Our packing and maintenance bays lift boxed goods and machine parts between floor trucks and benches by hand, and this is causing back injuries. We want a hand-pushed scissor lift table that one person can move, raise and lower.

1. Carries 150 kg spread over the deck, with no permanent bending at 225 kg.
2. Deck at least 650 x 400 mm; deck height at most 280 mm lowered and at least 650 mm raised.
3. Raised without any power supply, leaving both hands free to steady the load. Foot force at most 350 N; full height within a minute. The foot control survives 400 N at the end of its travel.
4. Lowered with one hand from the push handle, with at most 80 N. It stops when let go and never sinks faster than 150 mm/s, whatever the load.
5. Refuses to lift 225 kg off the bottom. The overload protection must never let a raised load down.
6. Rolls on smooth concrete without marking it, can be braked, and passes a 600 mm aisle whichever way its wheels point.
7. Top of the push handle 750 to 950 mm above the floor; the handle takes a 400 N push.
8. At least 25 mm between the deck's edge and the base or handle, the finger gap of ISO 13854.
9. The empty raised deck can be held up mechanically for service.
10. At most 60 kg, so that two people can load it into a van.
11. Dry indoor use, about 40 lifts a day. Parts that wear must be replaceable.
12. 2,000 a year. This is a middle-priced product: cost matters, but not at the expense of service life.

## Design

**What the lift asks for**

The brief needs 370 mm of travel from a low start. Low is where a scissor is weakest: the arms lie nearly flat, so a small rise of the deck needs a large force. That position sizes the hydraulics, arms and pivots. I count 17 kg of deck and arms on top of the load, so the rated case is 167 kg and the proof case 242 kg.

**One scissor, not two**

A single set of 620 mm arms swings from 6.6° to 65.5° and takes the deck from 248 to 741 mm. A double scissor would stay at flatter angles, but it adds four arms (about 6.6 kg) and another set of pivots whose play adds to the sway. The single one already reaches the height.

The far ends of both arm pairs are pinned and the near ends roll in channels, which keeps the deck level. The price appears at full height. The rollers have then run to 459 mm from the handle end, so that much deck overhangs them. With the load central, the rollers carry 1.35 times the weight and the far pivots hold the deck down with the other 0.35. The deck's pins take this pull.

**Fitting under 280 mm**

The stack is 125 mm of castor, 5 mm of plate, 45 mm of rail, a 28 mm finger gap and a 45 mm deck rim: 248 mm. Four flat-bar rests under the deck land on the rails while the ram is still 2.3 mm short of home. Loading and travelling shocks therefore bypass the linkage, and the rim's gap doesn't depend on pin play.

**Where the ram pushes**

The ram lies almost flat, so its line must pass well above the arms' lower pivots. Two lugs on a cross tube hold its pin 54 mm above the arm line, which gives a 76.5 mm lever. The deck rises 616 mm per radian, so the ratio is 616 / 76.5 = 8.05, and the thrust is 167 x 9.81 x 8.05 = 13.2 kN. With the pin on the arm line, the lever would shrink to about 19 mm and the thrust would pass 50 kN.

The outer arms carry this as bending, about 430 Nm each beside the cross tube. In 8 x 50 mm S355 that is 430,000 / 3,333 = 129 MPa, and about 186 MPa at the proof load. The inner arms carry far less and are 8 x 40 mm: 111,000 / 2,042 = 54 MPa beside the 14 mm hole for their centre bush. Their far eyes keep 8 mm of steel round the bush.

**Bore, plunger and foot**

A self-locking screw would waste over half the effort and would have to be wound down again. A foot-pumped ram lowers by its load alone.

A 30 mm bore needs 187 bar for 13.2 kN; I rate it at 195 bar to cover friction. A 25 mm bore would have to be rated at about 281 bar, and its relief setting, 19% higher, would exceed the 315 bar of the flow valve. A 40 mm bore would need 1.8 times the oil.

The ram uses 92.7 mm of stroke, or 66 ml. The pedal moves a 12 mm plunger 18.5 mm, or 2.1 ml a stroke, so full height takes about 32 strokes: 48 s at 1.5 s each. Pushing straight down at the start of the stroke takes (2,205 + 138) N x 25.8 / 222 = 272 N, return spring included. A 16 mm plunger would need over 450 N; a 10 mm one would take 69 s.

The pedal's rocker has a heel that meets the castor plate after 40°, beneath a 10 mm stiffener. A stamping foot thus loads the frame and not the pump links. On its way back the rocker meets a rubber foot, which is screwed on because a stick-on one wouldn't last as well.

**Holding, lowering and refusing**

A holding ball traps the oil under the ram. The relief valve opens from the pump chamber, ahead of that ball, so it spills pumped oil but cannot release a raised load. It is set at 232 bar, 119% of the rated pressure.

Lowering has its own bore, with a hardened needle on a 3 mm seat. At 195 bar the oil holds it shut with 19.5 x 7.07 = 138 N. The springs add some 60 N, and the hand lever, cable and valve lever reduce the sum to some 20 N at the hand, before cable friction. Springs shut the needle again. A bought pressure-compensated valve passes 0.6 l/min under any load. This moves the ram 14 mm/s and the deck 42 mm/s at the top and 114 mm/s at the bottom. A plain orifice would let a heavy load sink faster than a light one.

**Rolling, pushing and propping**

Two braked swivel castors stand at the handle end and two fixed wheels at the far end, all 100 mm with polyurethane tyres. The castors' centres are 167 mm from the middle and their brake pedals sweep about 105 mm, so the widest sweep is 544 mm.

The handle is one 25 x 2 mm tube whose top is 840 mm up. A 400 N push puts 200 x 652 / 770 = 169 MPa into each leg at its foot.

For service, two ratchet bars swing down onto stops on the rails and block the rollers. Their five teeth catch only near the top, from about 670 mm deck height.

**Processes for 2,000 a year**

Press tools wouldn't pay at this volume. Deck, rails and brackets are laser cut and folded; arms, lugs, skids and links are laser cut, with pivot holes reamed. Folding asks for inside radii of a thickness and for holes near bends to be drilled afterwards. Weldments are powder coated, and the handle is chromed after welding.

Cylinder, ram, plunger and pins are turned, with grinding or honing where seals run. The valve block is milled from bright bar, its bores stepped so that a drill's point leaves each ball its seat. The release lever is gravity die cast and the grip is moulded rubber.

Castors, wheels, cable, flow valve, seals, balls, pin clips and fasteners are bought. So are twenty PTFE-lined bushes: eight of 16 mm bore for the base pivots, ram pin and pedal hub, and twelve of 12 mm for the arms' centre and deck pivots and the four rollers. At rated load they see about 20 MPa in the base pivots, 41 MPa at the ram and under 8 MPa in the 12 mm ones, and they can be pressed out and renewed. The links turn on the rocker's pin in a bronze bush, and the few other pivots run greased on steel.

**Order of assembly**

1. Weld, ream and coat the frames; press in the bushes.
2. Build the hydraulic unit, fill and bleed it.
3. Pin the fixed wheels, lay the lower rollers in the rails, join the arm frames and pin them to the base. The roller pins enter through holes in the rails.
4. Lift in the hydraulic unit and pin its ram; hang unit and rocker on one shaft; pin the links; bolt on the castors.
5. Slide the deck onto the upper rollers and pin it.
6. Bolt on handle and pedal, connect the cable, set the valves and test under load.

**Check against the brief**

1. Load: the outer arms work at 129 MPa with 150 kg and 186 MPa with 225 kg, where their steel yields at 355 MPa; the whole frame is to be tested at 225 kg.
2. Deck 740 x 450 mm, height 248 to 741 mm: met.
3. The foot pump needs neither a power supply nor a hand: met. Foot force 272 N before friction, and about 48 s: both to be tested. Pedal at 400 N: 283 MPa in the hardened bar, which yields at about 900, and about 130 MPa in its socket tube, which yields at 355: met.
4. Release about 20 N before cable friction, to be tested; stops when let go, met; sinking at most 114 mm/s, met.
5. Overload: 232 bar gives 16,400 N, and 16,400 / (8.05 x 9.81) = 208 kg, less 17 kg of deck and arms. Off the bottom it thus stalls at about 190 kg, met. The relief valve cannot drain the ram, met. Higher up, the ratio falls to about 3, so weight added to a raised deck could still be pumped up. This stays open: the buyer must be asked whether a warning plate, not in the model yet, is enough.
6. Non-marking tyres, two brakes, 544 mm sweep: met.
7. Handle 840 mm high: met. Its legs work at 169 MPa at 400 N, under half their yield; the wall that holds their seats is to be tested.
8. Finger gap: 28 mm under the rim and 35.5 mm to the handle legs, met. With the legs 10 mm closer, play in the bolt holes and pins, which can take over half a millimetre, would alone leave under 25 mm. A 400 N push also bends the legs some 6 mm towards the deck, which leaves about 29 mm. How much the wall that holds their seats gives as well is to be tested.
9. Service prop: met in the top 70 mm of travel only.
10. Mass about 52 kg: met.
11. Dry indoor use: the steel is painted, plated or blackened, met. Seals and the twenty lined bushes are renewable: met. The upper rollers' axle is welded in, so the bushes in the rollers take the wear in its place. The hydraulic unit's legs still turn on steel, and a worn hole there means a new valve body: missed there. They swing less than 2°, which makes about 6 m of sliding a year against some 250 m in the centre pivots. Before release, they need bushes too; these are 10 mm long, so the 8 mm legs must grow thicker, and the room for that beside the cable has to be worked out. Life at 40 lifts a day: to be tested.
12. Cost: not costed. Before release, material, bought parts and shop time at 2,000 a year have to be summed, and the buyer asked for a target price.

Weak spots that are still open:
- The arms pass each other 1 mm apart, which is a shear point, and the rests close onto the rails inside the rim. Hands must stay out from under the deck. Before release, a folding skirt inside the rim must close off both without narrowing the 28 mm gap or blocking the ratchet bars; it adds cost and weight. At the far end the arms' eyes leave it only 6.5 mm, so the deck must grow some 30 mm there, out over the rear member.
- With the castors turned inwards, some 380 N on the bottomed pedal lifts the far wheels of the empty table. Two skids welded to the handle's brackets, 6 mm above the floor and 80 mm out from the front wall, catch it once those wheels have risen some 40 mm at most. From there, tipping it further takes 507 x 390 / 160 = 1,240 N. This is still to be tested with a person's full weight on the pedal.
- The spring clips that stow the ratchet bars bend at every use: I estimate 0.4% strain where 0.63% springs back. They need testing first.

The skirt with its longer deck and the bushes in the unit's legs are not in the model that follows.

design.py (build123d, millimetres) builds the pieces and their assembly, and ends with product, the parts list, where each made piece names the folder of its shop programs. Its other words: bodies: what moves as one, the first standing still; joins: how the copies of a body hold; joints: a tree, each at 0 in the pose drawn; flexible: thin and springy; stops: copies that meet at the end of a range; loops: pins that close a linkage; couples: gears, screws, belts and cables; followers: pushed along until they touch; rolls: how it runs on the floor; springs: their two ends; cables: drawn only; order: each copy with the way it comes from, and how far; show: about six seconds of the product at work; along: threaded on before the wire is fixed; bends: pressed aside as the other moves; carries: the load of its use; yearly: how many are made in a year; spec: the ratings, loads, sizes and flows of such a product; unit: two parts of one bought reducer or screw. Part 1 of 3:

FILE: design.py
"""Mobile hydraulic scissor lift table, 150 kg."""
from math import acos, asin, atan2, cos, degrees, hypot, radians, sin, sqrt, tan

from build123d import *


PLATE, HEAVY = 5, 8  # the two usual plate thicknesses
GAP = 1  # between plates that swing past each other
PIVOT_D, SHAFT_D, LINK_PIN_D, LEVER_PIN_D = 12, 16, 8, 6
PIN_PLAY, CUT_PLAY, END_PLAY, EDGE = 0.2, 0.4, 0.6, 0.5  # in reamed holes, in cut ones, along pins; a chamfer
BUSH_PLAY, BOSS_D, BEARING_D, BEARING_L = 0.08, 25, 18, 10  # wrapped bushes ISO 3547, 16 x 18 x 10, and their bosses
LINED_D, ROLLER_BUSH_L = 14, 15  # smaller ones: 12 x 14 x 8 in arms and deck lugs, 12 x 14 x 15 in the rollers
CLIPS = {16: (12, 23, 1.3), 12: (9, 18.5, 1.1), 8: (6, 12, 0.7), 6: (4, 9, 0.7)}  # DIN 6799 by shaft: groove, outside, thickness
SPRING_WASHERS = {6: (11.8, 1.6), 8: (14.8, 2), 10: (18.1, 2.2)}  # DIN 127 by screw: outside, thickness
M4_CLEAR, M6_CLEAR, M8_CLEAR, M10_CLEAR = 4.5, 6.6, 9, 11

# Castors and wheels
WHEEL_D, TREAD, CORE_D, HUB_L = 100, 32, 80, 40
CASTOR_H, CASTOR_X, CASTOR_Y, TRAIL = 125, 167, 50, 25
CASTOR_PLATE, CASTOR_HOLES = (100, 80, 4), (80, 60)  # top plate with four M8 holes
BRAKE_TILT = 18
WHEEL_X, WHEEL_Y, FORK_W, FORK_GAP = 160, 750, 50, 42  # fixed wheels

# Base
BASE_W, WALL_H, FLOOR_L, EAR_L = 440, 50, 147, 90
RAIL_H, RAIL_W, RAIL_WALL, RAIL_X, RAIL_L = 45, 25, 4, 189, 740
RAIL_Z = CASTOR_H + PLATE
ACCESS_D, ACCESS_Y = 20, 108  # holes in the rails' webs: one for the roller pin, one in line with the base pivot
STIFFENER_W, STIFFENER_T, STIFFENER_L = 50, 10, 316  # the rollers pass its ends
REAR_W, REAR_H, REAR_WALL = 30, 50, 3
REAR_Y, REAR_Z = PLATE + RAIL_L, RAIL_Z + RAIL_H - REAR_H
SEAT_W, SEAT_L, SEAT_H, SEAT_Z = 68, 76, 32, 161  # handle brackets
SKID_Y, SKID_R, SKID_GAP = -80, 15, 6  # they catch the table if a foot tips it; the castors swing clear of them
SHAFT_Y, SHAFT_Z, HANGER_X, HANGER_T, HANGER_R = 62, 86, 44, 10, 20
RING_D, RING_WALL, RING_L, RING_X = 14, 2, 12, 41
STOP_W, STOP_H, STOP_L, STOP_Y = 16, 12, 12, 294  # for the safety bars
STOP_Z = RAIL_Z + RAIL_WALL - EDGE  # the rollers pass over it
BUMPER_D, BUMPER_H, BUMPER_Y = 40, 8, 30
BUMPER_SEAT, BUMPER_BORE = 4, 10  # its screw's head lies sunk in the rubber

# Deck
DECK_W, DECK_L, DECK_H, DECK_T, DECK_Z, CORNER_GAP = 450, 740, 45, 2.5, 297, 0.2
TRACK_X, TRACK_Y, TRACK_L = 160, 65, 665
LOW_Z, REST_W, REST_T, REST_YS = 248, 20, 10, (76, 700)  # lowered, it stands on four rests with its rim 28 mm clear of the base
REST_L = LOW_Z - DECK_T - RAIL_Z - RAIL_H

# Scissor
ARM_L, PIVOT_Y = 620, 716
INNER_X, INNER_H, OUTER_H, EYE_R, BOSS_R, TAPER_L = 112, 40, 50, 15, 11, 110
OUTER_X = INNER_X + HEAVY + GAP
SLEEVE_D, SLEEVE_L, AXLE_D, ARM_BOSS_L = 18, 35, 18, 20
ARM_BOSS_X = OUTER_X + (HEAVY - ARM_BOSS_L) / 2
PROP_X = INNER_X + HEAVY + SLEEVE_L + 0.1
ROLLER_D, ROLLER_W, ROLLER_X = 36, 22, PROP_X + PLATE + 0.1  # it keeps the safety bar off the rail's flange, and is 2.8 clear of the web
ROLLER_CHAMFER, ROLLER_RECESS = 3, (19, 3.5)  # they clear the channel's round corners and take the pin's head
TIE_FROM, TIE_TO, TIE_NOTCH = 55, 150, (100, 32)  # the notch clears the hydraulic unit
GUSSET_L, GUSSET_TIP, GUSSET_EAR = 135, 12, 17
PROP_L, PROP_STEPS, TOOTH_H, TOOTH_TIP, TOOTH_ROOT = 180, range(35, 136, 25), 8, 5, 9  # safety bars
CATCH_T, CATCH_W, CATCH_R, CATCH_Y, CATCH_BITE = 0.6, 8, 2.5, 41, 0.2  # the clip that keeps a bar stowed
CATCH_FOOT, CATCH_SCREW, CATCH_LEG, CATCH_LEAD, CATCH_BENDS = 17, 6, 23.5, 8, (70, 55)
TUBE_W, TUBE_WALL, TUBE_AT, TUBE_VENT = 40, 4, 45, 8  # cross tube of the outer arms, and its vent for welding
LUG_AT, LUG_UP, LUG_X, LUG_T, LUG_R = 78, 54, 13, 10, 17  # the ram pin on the outer arms
PIVOT_Z = RAIL_Z + RAIL_WALL + ROLLER_D / 2
PIVOT_DROP = DECK_T + RAIL_WALL + ROLLER_D / 2
PROP_SEAT = PIVOT_Z - STOP_Z  # a bar lies level on its stop
ARM_HOLES = [(0, 0, PIVOT_D), (ARM_L / 2, 0, LINED_D), (ARM_L, 0, LINED_D)]
TOP_ROLLER_X = TRACK_X - RAIL_WALL - GAP - ROLLER_W

# Hydraulic unit: y runs from the pump shaft along the ram, z is up
BLOCK_W, BLOCK_L, BLOCK_LOW, BLOCK_TOP, BLOCK_AT, LEG_H = 86, 88, -40, 35, 310, 24
BORE, ROD_D, STROKE, OIL_PLAY = 30, 25, 95, 0.08
CYLINDER_D, CYLINDER_THREAD, FINE, THREAD_L, NOSE_L, RELIEF_L = 38, 36, 1.5, 16, 3, 3.5
MOUTH_D, MOUTH_L, VENT_D, VENT_AT = 31.8, 3, 3, 114  # lead-in and vent groove are wider than the piston's seal
SOCKET_DEPTH, COPPER_T = 18, 1.5
PISTON_L, COLLAR_D, COLLAR_L, PISTON_PAD = 20, 28, 45, (10, 1)  # the pad lets oil reach the face of a ram that is pushed home
RAM_EYE, RAM_END, EYE_D = 214.5, 14, 23  # with the deck on its rests, the ram is 2.3 mm short of home
TANK_D, TANK_WALL, TANK_RECESS, FILL_D, FILL_AT = 60, 2, 3, 8, 90
TANK_SEAT, TANK_MOUTH, SPIGOT_L, TANK_GAP = 57, (58.2, 1.5), 10, 1.5  # the top nut seals on the reservoir's bore, and its shoulder stays clear
NUT_AF, NUT_L, NUT_SOCKET = 60, 36, 14
PISTON_SEAL, ROD_SEAL = (24, 3.5, 24.2, 4.7, 10), (24, 2.5, 29.1, 3.3, 22)  # O-ring bore, cord; groove diameter, width, place
PLUNGER_SEAL, TANK_SEAL = (8.5, 2, 8.6, 2.7, 5), (53, 2, 53.8, 2.7, 4)
PIN_SEAL, PIN_SEALS_AT = (5.5, 1.5, 5.5, 2), (23, 28)
PISTON_BACKUP, PLUNGER_BACKUP = 1.4, 1.2  # back-up rings behind the two seals that slide under pressure
ROD_WIPER, PLUNGER_WIPER = (ROD_D, 32, 5, 7), (12, 18, 3.5, 5)  # rod, seat, its depth, height over the lip
PUMP_Z, PUMP_DEPTH, PLUNGER_D, PLUNGER_EYE, CAP_AT = -10, 24, 12, 104, 87
PLUNGER_HEAD, PLUNGER_RELIEF = 3 * LINK_PIN_D, (11.4, 2)  # the head's diameter and the length of its flats; the wheel's run-out under it
BARREL_THREAD, BARREL_NECK, BARREL_AF, BARREL_HEX, BARREL_D, BARREL_L = 18, 26, 27, 10, 20, 74
CAP_D, CAP_T, CAP_SPIGOT = 30, 3, 4
VALVE_Y, PORT_THREAD, VALVE_BORE, RELIEF_BORE, PORT_D, SMALL_PORT_D = 36, 12, 10.5, 10.2, 4.5, 3
RELEASE_Y, RELEASE_Z, RELIEF_X = 55, 1, -9
SUCTION, DELIVERY, SPILL = (0, -23), (0, 12), (-20.5, PUMP_Z)  # x and z of the ports from the front face to the pump's valves
LOWERING, RETURN = (-12, RELEASE_Z), (23, RELEASE_Z)  # and of those to the release valve
PORT_TAP, PLUG_TAP, DRAIN_DEPTH, RUN_OUT, MOUNT_TAP, MOUNT_DRILL = 17, 13, 17, 2.25, 10, 13
INLET_BALL, INLET_SEAT, INLET_Z = 4.5, 3.5, -13
HOLD_BALL, HOLD_SEAT, HOLD_Z = 8, 6, -7
RELIEF_BALL, CUP_D, CUP_T, CUP_DIMPLE, CUP_SPIGOT = 5, 9, 2.5, 4, (5.5, 3)
PLUG_L, RELIEF_SCREW_L, GUIDE_DEPTH, SEAT_DEPTH = 12, 25, 22, 26.5
# The flow valve passes 0.6 l/min under any load: the deck sinks at 0.04 m/s at the top and 0.11 m/s at the bottom
FLOW_THREAD, FLOW_PITCH, FLOW_L, FLOW_NOSE, FLOW_SCREEN, FLOW_BORE = 10, 1, 12, 4, (8, 14), 2
FEED_DEPTH, FLOW_TAP, FLOW_DEPTH, NEEDLE_ROOM = 33.5, 44, 47, 7  # depths from the left face, and the diameter of the needle's room
NEEDLE_LAND, NEEDLE_TIP, NEEDLE_HEAD, NEEDLE_SPIGOT = (2.97, 2), (2.2, 6), (6.5, 3), (4.5, 2)  # diameter, length
PIN_D, PIN_HEAD, PIN_STEP, PIN_BODY, PIN_TIP, PIN_OUT, PIN_MOST = 8, (14, 3), 10, 32, (2, 38), 18, 4
CRANK_Y, CRANK_Z, CRANK_ARM, CRANK_R, CRANK_BOSS = 9, -28, 24, 6, 8  # valve lever, from the mouth of the pin's guide
MOUNT_T, MOUNT_GAP, MOUNT_L, MOUNT_HOLE, MOUNT_SCREWS, TAB_H, TAB_L = 2, 20, 50, 15, (-17, 17), 16, 21  # valve bracket
SHEATH_X, SHEATH_Y, SHEATH_Z = PLATE / 2 + 3, -MOUNT_L / 2 - 2 * MOUNT_T, CRANK_Z - CRANK_ARM  # where the sheath meets its tab
PUMP_SPRING, VALVE_SPRING = (3, 28, 8, 88), (0.8, 8, 12, 31)  # wire, outside, active coils, free length
RELIEF_SPRING, RELIEF_FITTED, PIN_SPRING, NEEDLE_SPRING = (1.8, 9.5, 4, 16.8), 14, (1.5, 13.5, 3, 20), (0.6, 6, 5, 13.5)
CYLINDER_AT = BLOCK_AT + BLOCK_L - SOCKET_DEPTH
CYLINDER_L = COLLAR_L + STROKE - COPPER_T
NUT_AT = CYLINDER_AT + COLLAR_L + STROKE - NUT_SOCKET
TANK_AT = BLOCK_AT + BLOCK_L - TANK_RECESS
TANK_L = NUT_AT + SPIGOT_L - TANK_GAP - TANK_AT
CONE = tan(radians(31))  # depth of a drill's point for each mm of radius

# Pedal
THROW, LINK_L, LINK_H, LINK_R, LINK_T = 27, 216, 30, 10, 3
PEDAL_SWING, HEEL_Y, HEEL_R = 40, 58, 8  # the rocker's heel meets the castor plate at the end of the swing
SOCKET_W, SOCKET_WALL, SOCKET_START, SOCKET_R = 20, 2.5, (-17, -14), 60
SOCKET_RUNS, SOCKET_ANGLES, SOCKET_SCREW = (25, 45), (20, 65), 14
BAR_D, BAR_R, BAR_IN, BAR_OUT = 14, 25, 44, 43
BAR_KNEE, BAR_TIP = (95, -222, 188), (-83, -222, 215)  # from the pump shaft
GRIP_D, GRIP_L, GRIP_END, GRIP_TIGHT, RIBS, RIB_D, RIB_FROM, RIB_TO = 20, 125, 3, 1, 16, 3, 14, 112
ROCKER_HUB_L, LINK_BUSH_D, LINK_BUSH_COLLAR, LINK_BUSH_L, PRESS = 40, 11, 14, 19, 0.04
SPACER_D, SPACER_WALL, SPACER_L = 20, 1.5, (BLOCK_W - ROCKER_HUB_L) / 2 - HEAVY - 2 * END_PLAY
BUSH_D, BUSH_WALL, BUSH_L = 12, 1.5, 7

# Handle
HANDLE_D, HANDLE_WALL, HANDLE_X, HANDLE_Y, HANDLE_R = 25, 2, 170, -48, 50  # its legs stand 35.5 mm clear of the deck: play and a hard push leave a finger's 25
KINK_Z, LEAN, LEAN_L = 672, 12, 159
FOOT_D, FOOT_H, FOOT_SPIGOT, FOOT_THREAD, FOOT_TAP = 36, 14, 22, 10, 24
CLIP_D, CLIP_WALL, CLIP_L, CLIP_ZS = 13, 1.5, 11, (315, 610)
HOUSING_T, HOUSING_GAP, HOUSING_X, HOUSING_LOW, TONGUE_L = 2, 16, 124, -71, 8  # lever bracket, from the middle of the top bar
LEVER_AT, LEVER_SWING, CABLE_X, CABLE_D, WIRE_D = (147, -44), 25.9, 125, 5, 2  # squeezed home, the lever lies on the top bar
LEVER_ROWS = [(-118, -31, 1.5, 1.4), (-113, -26, 4, 4), (-104, -21, 5.5, 6), (-88, -17, 6.5, 7), (-66, -16, 7, 7), (-47, -16.5, 8, 7),
              (-30, -11, 9, 7), (-14, -4.5, 9, 7), (0, 0, 8.5, 7), (4, 0.5, 7, 6.5), (8, 0.5, 4, 4)]  # x, y, half depth, half thickness
ADJUSTER_TIP, ADJUSTER_L, FERRULE_D, FERRULE_L = 9.3, 20, 10, 16
LEVER_HOLE, WELD_NUT_HOLE, NIPPLE_D, NIPPLE_L, WIRE_HOLE, WIRE_LEAN = LEVER_PIN_D + PIN_PLAY, 8, 6, 12, 5.5, 17
NIPPLE_AT = (CABLE_X - LEVER_AT[0], -11)
BOOT_ROWS, BOOT_LAP = [(0, 0, 14), (1, -12, 15), (4, -26, 13), (8, -41, 7.5)], 8  # x, z, diameter: it follows the sheath
HOUSING_END = HANDLE_X - HANDLE_D / 2 - EDGE
CHEEK_OFF = sqrt((HANDLE_D / 2) ** 2 - (HOUSING_GAP / 2) ** 2)  # where the bracket's cheeks meet the tube

# What each headed pin passes through
ARM_GRIP, BASE_GRIP, WHEEL_GRIP = 2 * HEAVY + GAP, ARM_BOSS_L + 2 * (HEAVY + GAP), FORK_GAP + 2 * PLATE
RAM_GRIP, ROCKER_GRIP, PLUNGER_GRIP = 2 * (LUG_X + LUG_T), SOCKET_W + 2 * PLATE, PLUNGER_D + 2 * (LINK_T + PIN_PLAY)
CRANK_GRIP, ROLLER_GRIP = MOUNT_GAP + 2 * MOUNT_T, ROLLER_X + ROLLER_W - ROLLER_RECESS[1] - INNER_X

UP = (Align.CENTER, Align.CENTER, Align.MIN)
DOWN = (Align.CENTER, Align.CENTER, Align.MAX)


def polar(length, angle):
    return Vector(length * cos(radians(angle)), length * sin(radians(angle)))


def outline(*discs):
    """The face stretched round discs (x, y, r) that are listed counter-clockwise; r = 0 is a corner."""
    pairs = list(zip(discs, discs[1:] + discs[:1]))
    ways = [degrees(atan2(v - y, u - x) - acos((r - s) / hypot(u - x, v - y))) for (x, y, r), (u, v, s) in pairs]
    edges = []
    for k, ((x, y, r), (u, v, s)) in enumerate(pairs):
        a, b = ways[k - 1], ways[k]
        if r:
            edges.append(Edge.make_three_point_arc(*[Vector(x, y) + polar(r, t) for t in (a, a + (b - a) % 360 / 2, b)]))
        edges.append(Edge.make_line(Vector(x, y) + polar(r, b), Vector(u, v) + polar(s, b)))
    return Face(Wire(edges))


def plate(shape, thickness, holes=()):
    """A flat piece with holes (x, y, d)."""
    with BuildPart() as p:
        with BuildSketch():
            add(shape)
            for x, y, d in holes:
                with Locations((x, y)):
                    Circle(d / 2, mode=Mode.SUBTRACT)
        extrude(amount=thickness)
    return p.part


def turned(*profile):
    """A half section of (diameter, z) points, revolved about z."""
    with BuildPart() as p:
        with BuildSketch(Plane.XZ):
            Polygon(*[(d / 2, z) for d, z in profile], align=None)
        revolve(axis=Axis.Z)
    return p.part


def ring(outside, bore, length):
    with BuildPart() as p:
        Cylinder(outside / 2, length, align=UP)
        Hole(bore / 2)
    return p.part


def groove(outside, root, start, width):
    return [(outside, start), (root, start), (root, start + width), (outside, start + width)]


def drilled(d, depth):
    """What a drill takes out, from z = 0 down; depth is that of the full diameter."""
    return turned((0, 0), (d, 0), (d, -depth), (0, -depth - d / 2 * CONE))


def facing(origin, way):
    return Plane(origin, z_dir=way).location


def channel(length):
    """Folded from sheet; its web lies on y = 0."""
    with BuildPart() as p:
        with BuildSketch():
            add(u_section(RAIL_H, RAIL_W, RAIL_WALL))
        extrude(amount=length)
    return p.part


def box_tube(w, h, wall, length):
    with BuildPart() as p:
        with BuildSketch():
            RectangleRounded(w, h, 1.5 * wall)
            RectangleRounded(w - 2 * wall, h - 2 * wall, 0.5 * wall, mode=Mode.SUBTRACT)
        extrude(amount=length / 2, both=True)
    return p.part


def u_section(width, height, t):
    """A folded U that opens toward +y, its back on y = 0; the inside radius is one thickness."""
    with BuildSketch() as s:
        for inset, mode in ((0, Mode.ADD), (t, Mode.SUBTRACT)):
            x, r = width / 2 - 2 * t, 2 * t - inset
            add(outline((-x, 2 * t, r), (x, 2 * t, r), (x + r, height, 0), (-x - r, height, 0)), mode=mode)
    return s.sketch


def pin(d, grip, beyond=2.5, play=PIN_PLAY):
    """A headed pin: the head lies under z = 0, and a clip's groove follows the grip."""
    root, _, t = CLIPS[d]
    shank, head, high, end = d - play, min(1.5 * d, d + 6), min(3, d / 4), grip + END_PLAY + t + beyond
    return turned((0, -high), (head, -high), (head, 0), (shank, 0), *groove(shank, root, grip + END_PLAY, t + 0.05),
                  (shank, end - EDGE), (shank - 2 * EDGE, end), (0, end))


def ram_pin_at(angle):
    """Where the ram pin lies, seen from the pump shaft, with the arms at this angle."""
    return Vector(PIVOT_Y - SHAFT_Y, PIVOT_Z - SHAFT_Z) + Vector(-LUG_AT, LUG_UP).rotate(Axis.Z, -angle)


def plunger_eye_at(pedal):
    """The plunger's eye along the unit, with the pedal trodden down by this angle."""
    crank = polar(THROW, pedal - 90 - UNIT_ANGLE)
    return crank.X + sqrt(LINK_L**2 - (PUMP_Z - crank.Y) ** 2)


def solve(rising, value, low, high):
    for _ in range(40):
        middle = (low + high) / 2
        low, high = (middle, high) if rising(middle) < value else (low, middle)
    return low


def seated(ball, seat):
    """How far a ball's centre stands off the edge of its seat."""
    return sqrt(ball**2 - seat**2) / 2


ARM_ANGLE, LOW_ANGLE = (degrees(asin((z - PIVOT_DROP - PIVOT_Z) / ARM_L)) for z in (DECK_Z, LOW_Z))
ROLLER_Y = PIVOT_Y - polar(ARM_L, ARM_ANGLE).X
RAM_PIN = ram_pin_at(ARM_ANGLE)
UNIT_ANGLE = degrees(atan2(RAM_PIN.Y, RAM_PIN.X))
RAM_OUT = RAM_PIN.length - RAM_EYE - CYLINDER_AT
LOWER, LIFT = ram_pin_at(LOW_ANGLE).length - RAM_PIN.length, STROKE - RAM_OUT
TOP_ANGLE = solve(lambda a: ram_pin_at(a).length, CYLINDER_AT + RAM_EYE + STROKE, 0, 80)
PLUNGER_AT = plunger_eye_at(0) + PLUNGER_EYE
BARREL_AT = BLOCK_AT + PUMP_DEPTH - COPPER_T
PUMP_FITTED = BARREL_AT - BARREL_NECK - BARREL_HEX - (PLUNGER_AT - CAP_AT + CAP_T)
INLET_BALL_Z, HOLD_BALL_Z = INLET_Z + seated(INLET_BALL, INLET_SEAT), HOLD_Z + seated(HOLD_BALL, HOLD_SEAT)
VALVE_SPRING_Z = HOLD_BALL_Z + seated(HOLD_BALL, VALVE_SPRING[1] - 2 * VALVE_SPRING[0])
VALVE_FITTED = BLOCK_TOP + COPPER_T - PLUG_L - VALVE_SPRING_Z
PIN_FITTED = PIN_OUT - PIN_HEAD[1]
NEEDLE_FITTED = BLOCK_W - FLOW_DEPTH - SEAT_DEPTH - NEEDLE_HEAD[1]
TIP_GAP = SEAT_DEPTH - NEEDLE_TIP[1] + PIN_OUT - PIN_TIP[1]  # the cable's free play, set at the valve's adjuster
BALL_GAP = HOLD_BALL_Z - INLET_BALL_Z - (HOLD_BALL + INLET_BALL) / 2
RELIEF_BALL_X = RELIEF_X - seated(RELIEF_BALL, SMALL_PORT_D)
CUP_X = RELIEF_BALL_X - RELIEF_BALL / 2 / cos(radians(31)) + CUP_DIMPLE / 2 * CONE
TOE = Vector(-CRANK_Y, -PIN_OUT - CRANK_R - CRANK_Z)
WIRE_EXIT = Vector(CABLE_X, HOUSING_LOW + ADJUSTER_TIP) - Vector(LEVER_AT)
CABLE_PULL = (Vector(NIPPLE_AT).rotate(Axis.Z, -LEVER_SWING) - WIRE_EXIT).length - (Vector(NIPPLE_AT) - WIRE_EXIT).length

CRANK_SWING = degrees(asin(CABLE_PULL / CRANK_ARM))
PIN_TRAVEL = TOE.rotate(Axis.Z, -CRANK_SWING).Y - TOE.Y
PROP_SWING = 180 - TOP_ANGLE
CATCH_KNEE = Vector(CATCH_BITE - (PROP_SEAT - PLATE / 2) / tan(radians(CATCH_BENDS[0])), 0)  # the clip's leg leans on the bar's top edge
CATCH_NOSE = CATCH_KNEE + polar(CATCH_LEG, CATCH_BENDS[0])
CATCH_PATH = [CATCH_KNEE - Vector(CATCH_FOOT, 0), CATCH_KNEE, CATCH_NOSE, CATCH_NOSE + polar(CATCH_LEAD, sum(CATCH_BENDS))]
CATCH_HOLE = CATCH_PATH[0].X + CATCH_SCREW
CASTOR_BOLTS = [(s * CASTOR_X + i * CASTOR_HOLES[0] / 2, CASTOR_Y + j * CASTOR_HOLES[1] / 2) for s in (-1, 1) for i in (-1, 1) for j in (-1, 1)]

# The rocker's tube and the pedal bar, seen from the pump shaft
LOW_WAY, SOCKET_WAY = (Vector(0, -cos(radians(a)), sin(radians(a))) for a in SOCKET_ANGLES)
SOCKET_LEAD = SOCKET_R * tan(radians(SOCKET_ANGLES[1] - SOCKET_ANGLES[0]) / 2)
SOCKET_KNEE = Vector(0, *SOCKET_START) + LOW_WAY * (SOCKET_RUNS[0] + SOCKET_LEAD)
SOCKET_MOUTH = SOCKET_KNEE + SOCKET_WAY * (SOCKET_LEAD + SOCKET_RUNS[1])

SOCKET_PATH = [Vector(0, *SOCKET_START), SOCKET_KNEE, SOCKET_MOUTH]
SCREW_AT = SOCKET_MOUTH - SOCKET_WAY * SOCKET_SCREW
BAR_MOUTH = SOCKET_MOUTH + Vector(SOCKET_W / 2 - SOCKET_WALL - BAR_D / 2, 0, 0)  # the screw draws the bar to the wall
BAR_PATH = [BAR_MOUTH - SOCKET_WAY * BAR_IN, BAR_MOUTH + SOCKET_WAY * BAR_OUT, Vector(BAR_KNEE), Vector(BAR_TIP)]
GRIP_WAY = (BAR_PATH[2] - BAR_PATH[3]).normalized()
HANDLE_TOP = Vector(0, HANDLE_Y, KINK_Z) + Vector(0, 0, LEAN_L).rotate(Axis.X, LEAN)
HANDLE_SIDE = [Vector(0, HANDLE_Y, SEAT_Z + FOOT_H), Vector(0, HANDLE_Y, KINK_Z), HANDLE_TOP]
HANDLE_PATH = [p - Vector(HANDLE_X, 0, 0) for p in HANDLE_SIDE] + [p + Vector(HANDLE_X, 0, 0) for p in HANDLE_SIDE[::-1]]


def bent(points, radius, section):
    """A section swept along straights that are joined by bends of one radius."""
    with BuildPart() as p:
        with BuildLine() as path:
            FilletPolyline(*points, radius=radius)
        with BuildSketch(Plane(points[0], x_dir=(1, 0, 0), z_dir=points[1] - points[0])):
            add(section)
        sweep(path=path.wire())
    return p.part


# ---- Base

def make_front_wall():
    return plate(RectangleRounded(BASE_W, WALL_H, 2), PLATE)


def make_castor_plate():
    """Its ears reach out past the rails for the castors' outer bolts."""
    half = [(BASE_W / 2, PLATE), (BASE_W / 2, PLATE + EAR_L), (RAIL_X, PLATE + EAR_L), (RAIL_X, PLATE + FLOOR_L)]
    return plate(Polygon(*half, *[(-x, y) for x, y in half[::-1]], align=None), PLATE, [*[(x, y, M8_CLEAR) for x, y in CASTOR_BOLTS], (0, BUMPER_Y, 4)])


def make_stiffener():
    with BuildPart() as p:
        Box(STIFFENER_T, STIFFENER_W, STIFFENER_L)
    return p.part


def make_rail():
    with BuildPart() as p:
        add(channel(RAIL_L))
        with Locations(*[facing((0, 0, y - PLATE), (0, -1, 0)) for y in (ACCESS_Y, PIVOT_Y)]):
            Hole(ACCESS_D / 2)
    return p.part


def make_rear_member():
    return box_tube(REAR_W, REAR_H, REAR_WALL, 2 * RAIL_X)


def make_base_lug():
    back = REAR_Y - PIVOT_Y
    return plate(outline((0, 0, EYE_R), (back, -18, 0), (back, 18, 0)), HEAVY, [(0, 0, SHAFT_D)])


def make_wheel_fork():
    top = REAR_Z - WHEEL_D / 2
    shape = outline((0, 0, EYE_R), (FORK_W / 2, top / 2, 0), (FORK_W / 2, top, 0), (-FORK_W / 2, top, 0), (-FORK_W / 2, top / 2, 0))
    return plate(shape, PLATE, [(0, 0, PIVOT_D)])


def make_hanger():
    front, back, top = PLATE - SHAFT_Y, PLATE + FLOOR_L - SHAFT_Y, CASTOR_H - SHAFT_Z
    shape = outline((0, 0, HANGER_R), (back, top - 15, 0), (back, top, 0), (front, top, 0), (front, top - 25, 0))
    return plate(shape, HANGER_T, [(0, 0, SHAFT_D)])


def make_handle_bracket():
    with BuildPart() as p:
        with BuildSketch(Plane.XZ):
            add(u_section(SEAT_W, SEAT_H, PLATE), rotation=180)
        extrude(amount=SEAT_L)
        with Locations((0, HANDLE_Y)):
            Hole(M10_CLEAR / 2)
    return p.part


def make_skid():
    """It hangs from the flat side of a handle bracket and ends just above the floor."""
    low, top = SEAT_Z - SEAT_H + 1, SEAT_Z - 2 * PLATE - 2
    shape = outline((SKID_Y, SKID_GAP + SKID_R, SKID_R), (SKID_Y + 18, low - 20, 0), (-10, low, 0), (-10, top, 0), (-SEAT_L, top, 0))
    return plate(shape, HEAVY)


def make_cable_ring():
    return ring(RING_D, RING_D - 2 * RING_WALL, RING_L)


def make_bar_stop():
    with BuildPart() as p:
        Box(STOP_W, STOP_H, STOP_L, align=UP)
    return p.part


# ---- Deck

def make_deck():
    """Its top is z = 0. The end flanges lap over the side flanges."""
    # The small bend reliefs at the corners stay open instead of being filled with weld
    bend = 2 * DECK_T
    with BuildPart() as p:
        for plane, width, length in ((Plane.XZ, DECK_W, DECK_L), (Plane.YZ, DECK_L, DECK_W)):
            with BuildSketch(plane):
                add(u_section(width, DECK_H, DECK_T), rotation=180)
            extrude(amount=length / 2 - bend, both=True)
        with Locations((0, 0, -bend)):
            with GridLocations(DECK_W - DECK_T, 0, 2, 1):
                Box(DECK_T, DECK_L - 2 * (DECK_T + CORNER_GAP), DECK_H - bend, align=DOWN)
            with GridLocations(0, DECK_L - DECK_T, 1, 2):
                Box(DECK_W, DECK_T, DECK_H - bend, align=DOWN)
    return p.part


def make_track():
    return channel(TRACK_L)


def make_deck_rest():
    with BuildPart() as p:
        Box(REST_W, REST_T, REST_L, align=DOWN)
    return p.part


def make_deck_lug():
    top = PIVOT_DROP - DECK_T
    return plate(outline((0, 0, EYE_R), (EYE_R, top, 0), (-45, top, 0), (-45, top - 8, 0)), HEAVY, [(0, 0, LINED_D)])


# ---- Scissor

def make_inner_arm():
    h = INNER_H / 2
    shape = outline((0, 0, BOSS_R), (TAPER_L, -h, 0), (ARM_L - TAPER_L, -h, 0), (ARM_L, 0, EYE_R), (ARM_L - TAPER_L, h, 0), (TAPER_L, h, 0))
    return plate(shape, HEAVY, ARM_HOLES)


def make_outer_arm():
    h = OUTER_H / 2
    shape = outline((0, 0, EYE_R), (2 * TAPER_L, -h, 0), (ARM_L, 0, h), (2 * TAPER_L, h, 0))
    return plate(shape, HEAVY, [(0, 0, AXLE_D + CUT_PLAY), ARM_HOLES[1], (ARM_L - TUBE_AT, 0, TUBE_VENT), (ARM_L, 0, BOSS_D + CUT_PLAY)])


def make_arm_boss():
    return ring(BOSS_D, BEARING_D, ARM_BOSS_L)


def make_tie_plate():
    with BuildPart() as p:
        with BuildSketch():
            with Locations((0, TIE_FROM)):
                Rectangle(2 * INNER_X, TIE_TO - TIE_FROM, align=(Align.CENTER, Align.MIN))
                RectangleRounded(TIE_NOTCH[0], 2 * TIE_NOTCH[1], 10, mode=Mode.SUBTRACT)
        extrude(amount=PLATE)
    return p.part


def make_gusset():
    """Its ear carries the stowed safety bar, and an M4 hole takes the bar's clip."""
    ear, near = PROP_X + PLATE - GAP - INNER_X - HEAVY, SLEEVE_D / 2
    shape = Polygon((0, near), (SLEEVE_L - 2, near), (SLEEVE_L - 2, GUSSET_EAR), (ear, GUSSET_EAR), (ear, 2 * GUSSET_EAR),
                    (GUSSET_TIP, GUSSET_L), (0, GUSSET_L), align=None)
    return plate(shape, PLATE, [(PROP_X + CATCH_HOLE - INNER_X - HEAVY, CATCH_Y, 4)])


def make_sleeve():
    return ring(SLEEVE_D, PIVOT_D, SLEEVE_L)


def make_safety_bar():
    """A ratchet: swung forward anywhere in the top 70 mm of the deck's travel, it falls on the stop."""
    low, tip = PLATE / 2, PROP_SEAT + TOOTH_H
    teeth = [point for x in PROP_STEPS[::-1] for point in ((x, PROP_SEAT), (x, tip), (x - TOOTH_TIP, tip), (x - TOOTH_ROOT, PROP_SEAT))]
    with BuildPart() as p:
        with BuildSketch():
            Polygon((0, low), (PROP_L, low), (PROP_L, PROP_SEAT), *teeth[:-1], (-4, BOSS_R - 1), align=None)
            Circle(BOSS_R)
            Circle((PIVOT_D - BUSH_PLAY + CUT_PLAY) / 2, mode=Mode.SUBTRACT)
        extrude(amount=PLATE)
    return p.part


def make_bar_clip():
    """Its nose springs over the stowed bar, whose inner face is x = 0; swung out, the bar is free to fall."""
    with BuildPart() as p:
        with BuildLine(Plane.XZ) as underside:
            FilletPolyline(*[(p.X, p.Y) for p in CATCH_PATH], radius=CATCH_R + CATCH_T)
        with BuildSketch(Plane.YZ.offset(CATCH_PATH[0].X)):
            Rectangle(CATCH_W, CATCH_T, align=(Align.CENTER, Align.MIN))
        sweep(path=underside.wire())
        with Locations((CATCH_HOLE, 0)):
            Hole(M4_CLEAR / 2)
    return p.part


def make_cross_tube():
    return box_tube(TUBE_W, TUBE_W, TUBE_WALL, 2 * OUTER_X)


def make_ram_lug():
    """It sits astride the cross tube, whose middle is the origin."""
    eye, h = (TUBE_AT - LUG_AT, LUG_UP), TUBE_W / 2
    with BuildPart() as p:
        with BuildSketch():
            add(outline((*eye, LUG_R), (-h - 12, 6 - h, 0), (h + 10, 6 - h, 0), (h + 10, h + 6, 0)))
            RectangleRounded(TUBE_W + CUT_PLAY, TUBE_W, 1.5 * TUBE_WALL, mode=Mode.SUBTRACT)
            with Locations(eye):
                Circle(BEARING_D / 2, mode=Mode.SUBTRACT)
        extrude(amount=LUG_T)
    return p.part


def make_roller_axle():
    d, shoulder, end = PIVOT_D - BUSH_PLAY, TOP_ROLLER_X - END_PLAY, TOP_ROLLER_X + ROLLER_W - 2
    half = [(AXLE_D, shoulder), (d, shoulder), (d, end - EDGE), (d - 2 * EDGE, end), (0, end)]
    return turned(*[(d, -z) for d, z in half[::-1]], *half)


def make_roller():
    (recess, depth), c = ROLLER_RECESS, ROLLER_CHAMFER
    return turned((LINED_D, 0), (ROLLER_D, 0), (ROLLER_D, ROLLER_W - c), (ROLLER_D - 2 * c, ROLLER_W),
                  (recess, ROLLER_W), (recess, ROLLER_W - depth), (LINED_D, ROLLER_W - depth))


def make_roller_pin():
    """Its head lies in the roller and its clip inside the arm, where nothing bends it."""
    return pin(PIVOT_D, ROLLER_GRIP, 1.5, BUSH_PLAY)


def make_arm_pin():
    return pin(PIVOT_D, ARM_GRIP, play=BUSH_PLAY)


def make_base_pin():
    return pin(SHAFT_D, BASE_GRIP, play=BUSH_PLAY)


def make_wheel_pin():
    return pin(PIVOT_D, WHEEL_GRIP)


def make_ram_pin():
    return pin(SHAFT_D, RAM_GRIP, play=BUSH_PLAY)


# ---- Hydraulic unit

def seat_depth(to_seat, bore, seat):
    """How deep a bore goes, so that its point leaves the edge of the smaller hole as a ball's seat."""
    return to_seat - (bore - seat) / 2 * CONE


def socket(d, depth):
    """A fine thread over a flat floor, from z = 0 down."""
    return turned((0, 0), (d, 0), (d, RUN_OUT - depth), (d - FINE, RUN_OUT - depth), (d - FINE, -depth), (0, -depth))


def make_valve_block():
    """Its rear face is y = 0. The pump draws and delivers through the upright bore, and the relief valve opens between its two balls.
    The cross bore lowers the deck: from the cylinder through flow valve and needle to the reservoir."""
    # Each seat is coined with a tap on a spare ball at assembly; it is drawn as a sharp edge
    side = BLOCK_W / 2
    with BuildPart() as p:
        with Locations((0, 0, BLOCK_LOW)):
            Box(BLOCK_W, BLOCK_L, BLOCK_TOP - BLOCK_LOW, align=(Align.CENTER, Align.MIN, Align.MIN))
        with Locations(facing((0, BLOCK_L, 0), (0, 1, 0))):  # seats of reservoir and cylinder
            Cylinder((TANK_D + PIN_PLAY) / 2, TANK_RECESS, align=DOWN, mode=Mode.SUBTRACT)
            add(socket(CYLINDER_THREAD, SOCKET_DEPTH), mode=Mode.SUBTRACT)
        for ports, y in (((SUCTION, DELIVERY, SPILL), VALVE_Y), ((LOWERING, RETURN), RELEASE_Y)):
            with Locations(*[facing((x, BLOCK_L, z), (0, 1, 0)) for x, z in ports]):
                add(drilled(PORT_D, BLOCK_L - y), mode=Mode.SUBTRACT)
        with Locations(facing((0, 0, PUMP_Z), (0, -1, 0))):  # pump socket and its port
            add(socket(BARREL_THREAD, PUMP_DEPTH), mode=Mode.SUBTRACT)
            add(drilled(SMALL_PORT_D, VALVE_Y), mode=Mode.SUBTRACT)
        with Locations((0, VALVE_Y, BLOCK_TOP)):  # rooms of the holding and the inlet ball
            Cylinder(PORT_THREAD / 2, PLUG_TAP, align=DOWN, mode=Mode.SUBTRACT)
            add(drilled(VALVE_BORE, seat_depth(BLOCK_TOP - HOLD_Z, VALVE_BORE, HOLD_SEAT)), mode=Mode.SUBTRACT)
            add(drilled(HOLD_SEAT, seat_depth(BLOCK_TOP - INLET_Z, HOLD_SEAT, INLET_SEAT)), mode=Mode.SUBTRACT)
        with Locations(facing((0, VALVE_Y, BLOCK_LOW), (0, 0, -1))):  # drain and inlet seat
            Cylinder(PORT_THREAD / 2, PLUG_TAP, align=DOWN, mode=Mode.SUBTRACT)
            add(drilled(VALVE_BORE, DRAIN_DEPTH), mode=Mode.SUBTRACT)
            add(drilled(INLET_SEAT, INLET_Z - BLOCK_LOW + 1), mode=Mode.SUBTRACT)
        with Locations(facing((-side, VALVE_Y, PUMP_Z), (-1, 0, 0))):  # relief valve
            Cylinder(PORT_THREAD / 2, PORT_TAP, align=DOWN, mode=Mode.SUBTRACT)
            add(drilled(RELIEF_BORE, seat_depth(side + RELIEF_X, RELIEF_BORE, SMALL_PORT_D)), mode=Mode.SUBTRACT)
            add(drilled(SMALL_PORT_D, side - 2), mode=Mode.SUBTRACT)
        with Locations(facing((-side, RELEASE_Y, RELEASE_Z), (-1, 0, 0))):  # rooms of flow valve and needle
            add(drilled(VALVE_BORE, FEED_DEPTH), mode=Mode.SUBTRACT)
            for d, depth in ((PORT_THREAD, PLUG_TAP), (FLOW_THREAD, FLOW_TAP), (FLOW_THREAD - FLOW_PITCH, FLOW_DEPTH), (NEEDLE_ROOM, BLOCK_W - SEAT_DEPTH)):
                Cylinder(d / 2, depth, align=DOWN, mode=Mode.SUBTRACT)
        with Locations(facing((side, RELEASE_Y, RELEASE_Z), (1, 0, 0))):  # guide of the release pin, and the needle's seat
            add(drilled(PIN_D, GUIDE_DEPTH), mode=Mode.SUBTRACT)
            Cone(PIN_D / 2, PIN_D / 2 + EDGE, EDGE, align=DOWN, mode=Mode.SUBTRACT)
            add(drilled(SMALL_PORT_D, SEAT_DEPTH + 1), mode=Mode.SUBTRACT)
        with Locations(*[facing((side, RELEASE_Y + y, RELEASE_Z), (1, 0, 0)) for y in MOUNT_SCREWS]):
            Cylinder(3, MOUNT_TAP, align=DOWN, mode=Mode.SUBTRACT)
            add(drilled(5, MOUNT_DRILL), mode=Mode.SUBTRACT)
    return p.part


def make_pump_leg():
    h = LEG_H / 2
    with BuildPart() as p:
        with BuildSketch():
            Rectangle(BLOCK_AT, 2 * h, align=(Align.MIN, Align.CENTER))
            Circle(EYE_R)
            Circle(SHAFT_D / 2, mode=Mode.SUBTRACT)
        extrude(amount=HEAVY)
    return p.part


def threaded_end(d, length):
    """A plain nose, a fine thread and its relief, from z = 0."""
    root = d - 2.2
    return [(root, 0), (root, NOSE_L), (d, NOSE_L + 1.1), (d, length - RELIEF_L), (root, length - RELIEF_L), (root, length)]


def vent_groove():
    """A groove with gentle ramps, in which the piston's seal passes the vent without touching its edge."""
    return [(BORE, VENT_AT + 5), (MOUTH_D, VENT_AT + 2), (MOUTH_D, VENT_AT - 2), (BORE, VENT_AT - 5)]


def make_cylinder():
    """Six turns of each fine thread engage, and bear twice what the tube does."""
    end = [*threaded_end(CYLINDER_THREAD, THREAD_L + NOSE_L), (CYLINDER_D, THREAD_L + NOSE_L)]
    with BuildPart() as p:
        add(turned((BORE, 0), *end, *[(d, CYLINDER_L - z) for d, z in end[::-1]], (MOUTH_D, CYLINDER_L), (BORE, CYLINDER_L - MOUTH_L), *vent_groove()))
        with Locations(facing((0, -CYLINDER_D / 2, VENT_AT), (0, -1, 0))):  # vents the rod side to the reservoir
            Cylinder(VENT_D / 2, CYLINDER_D / 2, align=DOWN, mode=Mode.SUBTRACT)
    return p.part

def make_reservoir():
    """It is filled with 120 ml of oil, of which the ram takes 66. One end is welded into the block, the other is bored for the top nut."""
    (mouth, lead), bore, floor = TANK_MOUTH, TANK_D - 2 * TANK_WALL, TANK_L - SPIGOT_L - 1
    with BuildPart() as p:
        add(turned((bore, 0), (TANK_D, 0), (TANK_D, TANK_L), (mouth, TANK_L), (TANK_SEAT, TANK_L - lead), (TANK_SEAT, floor), (bore, floor)))
        with Locations(facing((0, -TANK_D / 2, FILL_AT), (0, -1, 0))):
            Cylinder(FILL_D / 2, TANK_D / 2, align=DOWN, mode=Mode.SUBTRACT)
    return p.part


def seal_groove(d, seal, backup=0):
    _, _, root, width, at = seal
    return groove(d, root, at - width / 2, width + backup)


def make_top_nut():
    """It bottoms on the cylinder, so its hexagon also tightens that onto its copper washer."""
    (_, seat, deep, _), spigot, corners = ROD_WIPER, TANK_SEAT - PIN_PLAY, 1.2 * NUT_AF
    with BuildPart() as p:
        with BuildSketch():
            RegularPolygon(NUT_AF / 2, 6, major_radius=False)
        extrude(amount=NUT_L)
        add(turned((CYLINDER_THREAD, 0), (spigot, 0), *seal_groove(spigot, TANK_SEAL), (spigot, SPIGOT_L), (corners, SPIGOT_L), (corners, NUT_L - 4),
                   (NUT_AF - 2, NUT_L), (seat, NUT_L), (seat, NUT_L - deep), (ROD_D, NUT_L - deep), *seal_groove(ROD_D, ROD_SEAL)[::-1],
                   (ROD_D, NUT_SOCKET), (CYLINDER_THREAD, NUT_SOCKET)), mode=Mode.INTERSECT)
    return p.part

def make_ram():
    """Its eye is turned down, so that seal and wiper pass the cross hole without touching it."""
    piston, rod, neck, end, (pad, high) = BORE - OIL_PLAY, ROD_D - OIL_PLAY, RAM_EYE - RAM_END, RAM_EYE + RAM_END, PISTON_PAD
    with BuildPart() as p:
        add(turned((0, 0), (pad, 0), (pad, high), (piston - 2, high), (piston, high + 1), *seal_groove(piston, PISTON_SEAL, PISTON_BACKUP),
                   (piston, PISTON_L), (COLLAR_D, PISTON_L), (COLLAR_D, COLLAR_L), (rod, COLLAR_L), (rod, neck - 4), (EYE_D, neck),
                   (EYE_D, end - 1), (EYE_D - 2, end), (0, end)))
        with Locations(facing((0, 0, RAM_EYE), (1, 0, 0))):
            Hole(SHAFT_D / 2)
    return p.part


def make_pump_barrel():
    with BuildPart() as p:
        with BuildSketch():
            RegularPolygon(BARREL_AF / 2, 6, major_radius=False)
        extrude(amount=BARREL_L)
        corners, seat, wiper, floor = 1.2 * BARREL_AF, BARREL_NECK + BARREL_HEX, PLUNGER_WIPER[1], BARREL_L - PLUNGER_WIPER[2]
        add(turned((PLUNGER_D, 0), *threaded_end(BARREL_THREAD, BARREL_NECK), (corners, BARREL_NECK), (corners, seat), (BARREL_D, seat),
                   (BARREL_D, BARREL_L), (wiper, BARREL_L), (wiper, floor), (PLUNGER_D + 1, floor), (PLUNGER_D, floor - 1.5)), mode=Mode.INTERSECT)
    return p.part


def make_plunger():
    """Its head seats the spring cap and has two flats for the links. The pin lies 1.5 diameters from the head's rim and end."""
    d, end, (root, width) = PLUNGER_D - OIL_PLAY, PLUNGER_EYE + PLUNGER_HEAD / 2, PLUNGER_RELIEF
    with BuildPart() as p:
        add(turned((0, 0), (d - 1, 0), (d, 1), *seal_groove(d, PLUNGER_SEAL, PLUNGER_BACKUP), (d, CAP_AT - width), (root, CAP_AT - width), (root, CAP_AT),
                   (PLUNGER_HEAD, CAP_AT), (PLUNGER_HEAD, end - EDGE), (PLUNGER_HEAD - 2 * EDGE, end), (0, end)))
        with Locations(*[facing((s * PLUNGER_D / 2, 0, PLUNGER_EYE), (s, 0, 0)) for s in (-1, 1)]):
            Box(PLUNGER_HEAD, PLUNGER_HEAD, PLUNGER_D, align=UP, mode=Mode.SUBTRACT)
        with Locations(facing((0, 0, PLUNGER_EYE), (1, 0, 0))):
            Hole(LINK_PIN_D / 2)
    return p.part


def make_spring_cap():
    high = CAP_T + CAP_SPIGOT
    return turned((PLUNGER_D, 0), (CAP_D, 0), (CAP_D, CAP_T), (BARREL_D + 1, CAP_T), (BARREL_D + 1, high), (PLUNGER_D, high))


def make_release_pin():
    """Its spring sits on the head, round the step; its flat tip pushes the needle."""
    (head, high), (tip, end), (_, _, root, width) = PIN_HEAD, PIN_TIP, PIN_SEAL
    d, step = PIN_D - OIL_PLAY, PIN_OUT - PIN_MOST
    return turned((0, 0), (head, 0), (head, high), (PIN_STEP, high), (PIN_STEP, step), (d, step),
                  *[point for at in PIN_SEALS_AT for point in groove(d, root, at - width / 2, width)],
                  (d, PIN_BODY - 1), (d - 1, PIN_BODY), (2 * tip, PIN_BODY), (tip, end), (0, end))


def make_release_needle():
    """Its cone shuts the seat at z = 0. The land below meters the oil as it draws out, so half a squeeze lowers slowly."""
    (land, long), (tip, reach), (head, high), (spigot, over) = NEEDLE_LAND, NEEDLE_TIP, NEEDLE_HEAD, NEEDLE_SPIGOT
    cone = [(d, (d - SMALL_PORT_D) / 2) for d in (land, head)]
    return turned((0, -reach), (tip, -reach), (tip, -long - EDGE), (land, -long), *cone, (head, high), (spigot, high), (spigot, high + over), (0, high + over))


def make_ball_cup():
    d, length = CUP_SPIGOT
    return turned((0, CUP_DIMPLE / 2 * CONE), (CUP_DIMPLE, 0), (CUP_D, 0), (CUP_D, CUP_T), (d, CUP_T), (d, CUP_T + length), (0, CUP_T + length))


def make_valve_lever():
    """Its toe pushes the release pin when the wire pulls its long arm."""
    shape = outline((0, 0, CRANK_BOSS), (TOE.X, TOE.Y, CRANK_R), (0, -CRANK_ARM, CRANK_R))
    return plate(shape, PLATE, [(0, 0, LINK_PIN_D), (0, -CRANK_ARM, LEVER_PIN_D)])


def bracket_flanges():
    """The valve bracket's flanges beyond their bends, in y and z; the lower one shields the whole lever."""
    end, top, low = MOUNT_L / 2, -2 * MOUNT_T, SHEATH_Z - TAB_H / 2
    eye, corners = (CRANK_Y, CRANK_Z, CRANK_BOSS + 2), [(end, 2 * top, 0), (end, top, 0), (-end, top, 0)]
    return outline(*corners, (-end, low, 0), (CRANK_Y + eye[2], low, 0)), outline(*corners, (-end, 2 * top, 0), eye)


def make_valve_bracket():
    """A U whose back, z = 0, is screwed to the block's side, above the frame's underside. The valve lever lies between its flanges, and a tab takes the sheath."""
    t, x = MOUNT_T, MOUNT_GAP / 2
    with BuildPart() as p:
        with BuildSketch(Plane.XZ):
            add(u_section(CRANK_GRIP, 3 * t, t), rotation=180)
        extrude(amount=MOUNT_L / 2, both=True)
        for flange, side in zip(bracket_flanges(), (-x - t, x)):
            with BuildSketch(Plane.YZ.offset(side)):
                add(flange)
            extrude(amount=t)
        with BuildSketch(Plane((t - x, -MOUNT_L / 2, SHEATH_Z))):
            Circle(2 * t)
            Circle(t, mode=Mode.SUBTRACT)
            Rectangle(2 * t, 2 * t, align=Align.MAX, mode=Mode.INTERSECT)
            with Locations((0, -t)):
                Rectangle(TAB_L, t, align=(Align.MIN, Align.MAX))
        extrude(amount=TAB_H / 2, both=True)
        Hole(MOUNT_HOLE / 2, t)
        with Locations(*[(0, y) for y in MOUNT_SCREWS], facing((SHEATH_X, SHEATH_Y, SHEATH_Z), (0, -1, 0))):
            Hole(M6_CLEAR / 2, t)
        with Locations(facing((0, CRANK_Y, CRANK_Z), (1, 0, 0))):
            Hole(LINK_PIN_D / 2)
    return p.part


def make_valve_lever_pin():
    return pin(LINK_PIN_D, CRANK_GRIP)


def coil(spring, fitted):
    return ring(spring[1], spring[1] - 2 * spring[0], fitted)


def make_pump_spring():
    return coil(PUMP_SPRING, PUMP_FITTED)


def make_valve_spring():
    return coil(VALVE_SPRING, VALVE_FITTED)


def make_relief_spring():
    return coil(RELIEF_SPRING, RELIEF_FITTED)


def make_release_spring():
    return coil(PIN_SPRING, PIN_FITTED)


def make_needle_spring():
    return coil(NEEDLE_SPRING, NEEDLE_FITTED)


# ---- Pedal

def make_pump_shaft():
    root, _, t = CLIPS[SHAFT_D]
    d, start = SHAFT_D - BUSH_PLAY, HANGER_X + HANGER_T + END_PLAY
    half = [*groove(d, root, start, t + 0.05), (d, start + 6 - EDGE), (d - 2 * EDGE, start + 6), (0, start + 6)]
    return turned(*[(d, -z) for d, z in half[::-1]], *half)


def make_shaft_spacer():
    return ring(SPACER_D, SPACER_D - 2 * SPACER_WALL, SPACER_L)


def make_rocker_cheek():
    """Its flat top rests against the bumper. Its heel ends the stroke, so a stamping foot doesn't load the links."""
    top, heel = CASTOR_H - BUMPER_H - SHAFT_Z, Vector(HEEL_Y, CASTOR_H - SHAFT_Z - HEEL_R).rotate(Axis.Z, -PEDAL_SWING)
    shape = outline((0, -THROW, 9), (heel.X, heel.Y, HEEL_R), (-22, top, 0), (-42, top, 0), (-42, -12, 0))
    return plate(shape, PLATE, [(0, 0, BOSS_D + CUT_PLAY), (0, -THROW, LINK_PIN_D)])


def make_rocker_hub():
    return ring(BOSS_D, BEARING_D, ROCKER_HUB_L)


def make_rocker_tube():
    bore = SOCKET_W - 2 * SOCKET_WALL
    with BuildPart() as p:
        with BuildSketch(mode=Mode.PRIVATE) as section:
            RectangleRounded(SOCKET_W, SOCKET_W, SOCKET_WALL + EDGE)
            RectangleRounded(bore, bore, EDGE, mode=Mode.SUBTRACT)
        add(bent(SOCKET_PATH, SOCKET_R, section.sketch))
        with Locations(facing(SCREW_AT, (1, 0, 0))):
            Cylinder(M8_CLEAR / 2, SOCKET_W, align=UP, mode=Mode.SUBTRACT)
    return p.part


def make_pedal_bar():
    with BuildPart() as p:
        add(bent(BAR_PATH, BAR_R, Face(Wire.make_circle(BAR_D / 2))))
        with Locations(facing(SCREW_AT, (1, 0, 0))):
            Hole(4, BAR_D)  # M8
    return p.part


def make_grip():
    """Its closed end is z = 0."""
    with BuildPart() as p:
        Cylinder(GRIP_D / 2, GRIP_L, align=UP)
        fillet(p.edges().sort_by(Axis.Z)[0], 2)
        with BuildSketch(Plane.XY.offset(RIB_FROM)):
            with PolarLocations(GRIP_D / 2, RIBS, start_angle=180 / RIBS):
                Circle(RIB_D / 2)
        extrude(amount=RIB_TO - RIB_FROM)
        with Locations((0, 0, GRIP_END)):
            Cylinder((BAR_D - GRIP_TIGHT) / 2, GRIP_L, align=UP, mode=Mode.SUBTRACT)
    return p.part


def make_link():
    """A strut, deepest in the middle against buckling."""
    near, far, h = LINK_L / 4, 3 * LINK_L / 4, LINK_H / 2
    shape = outline((0, 0, LINK_R), (near, -h, 0), (far, -h, 0), (LINK_L, 0, LINK_R), (far, h, 0), (near, h, 0))
    return plate(shape, LINK_T, [(0, 0, LINK_BUSH_D), (LINK_L, 0, LINK_PIN_D)])


def make_link_bush():
    """Pressed into both links, it turns on the rocker's pin over its whole length."""
    collar, end = PLUNGER_GRIP / 2 - LINK_T, LINK_BUSH_L / 2
    d = LINK_BUSH_D + PRESS
    half = [(LINK_BUSH_COLLAR, collar), (d, collar), (d, end - 0.3), (d - 0.3, end), (LINK_PIN_D, end)]
    return turned(*[(d, -z) for d, z in half[::-1]], *half)


def make_bush():
    """A spacer on each side of the valve lever."""
    return ring(BUSH_D, BUSH_D - 2 * BUSH_WALL, BUSH_L)


def make_rocker_pin():
    return pin(LINK_PIN_D, ROCKER_GRIP, play=BUSH_PLAY)


def make_plunger_pin():
    return pin(LINK_PIN_D, PLUNGER_GRIP)


# ---- Handle

def make_handle():
    return bent(HANDLE_PATH, HANDLE_R, Face(Wire.make_circle(HANDLE_D / 2), [Wire.make_circle(HANDLE_D / 2 - HANDLE_WALL)]))
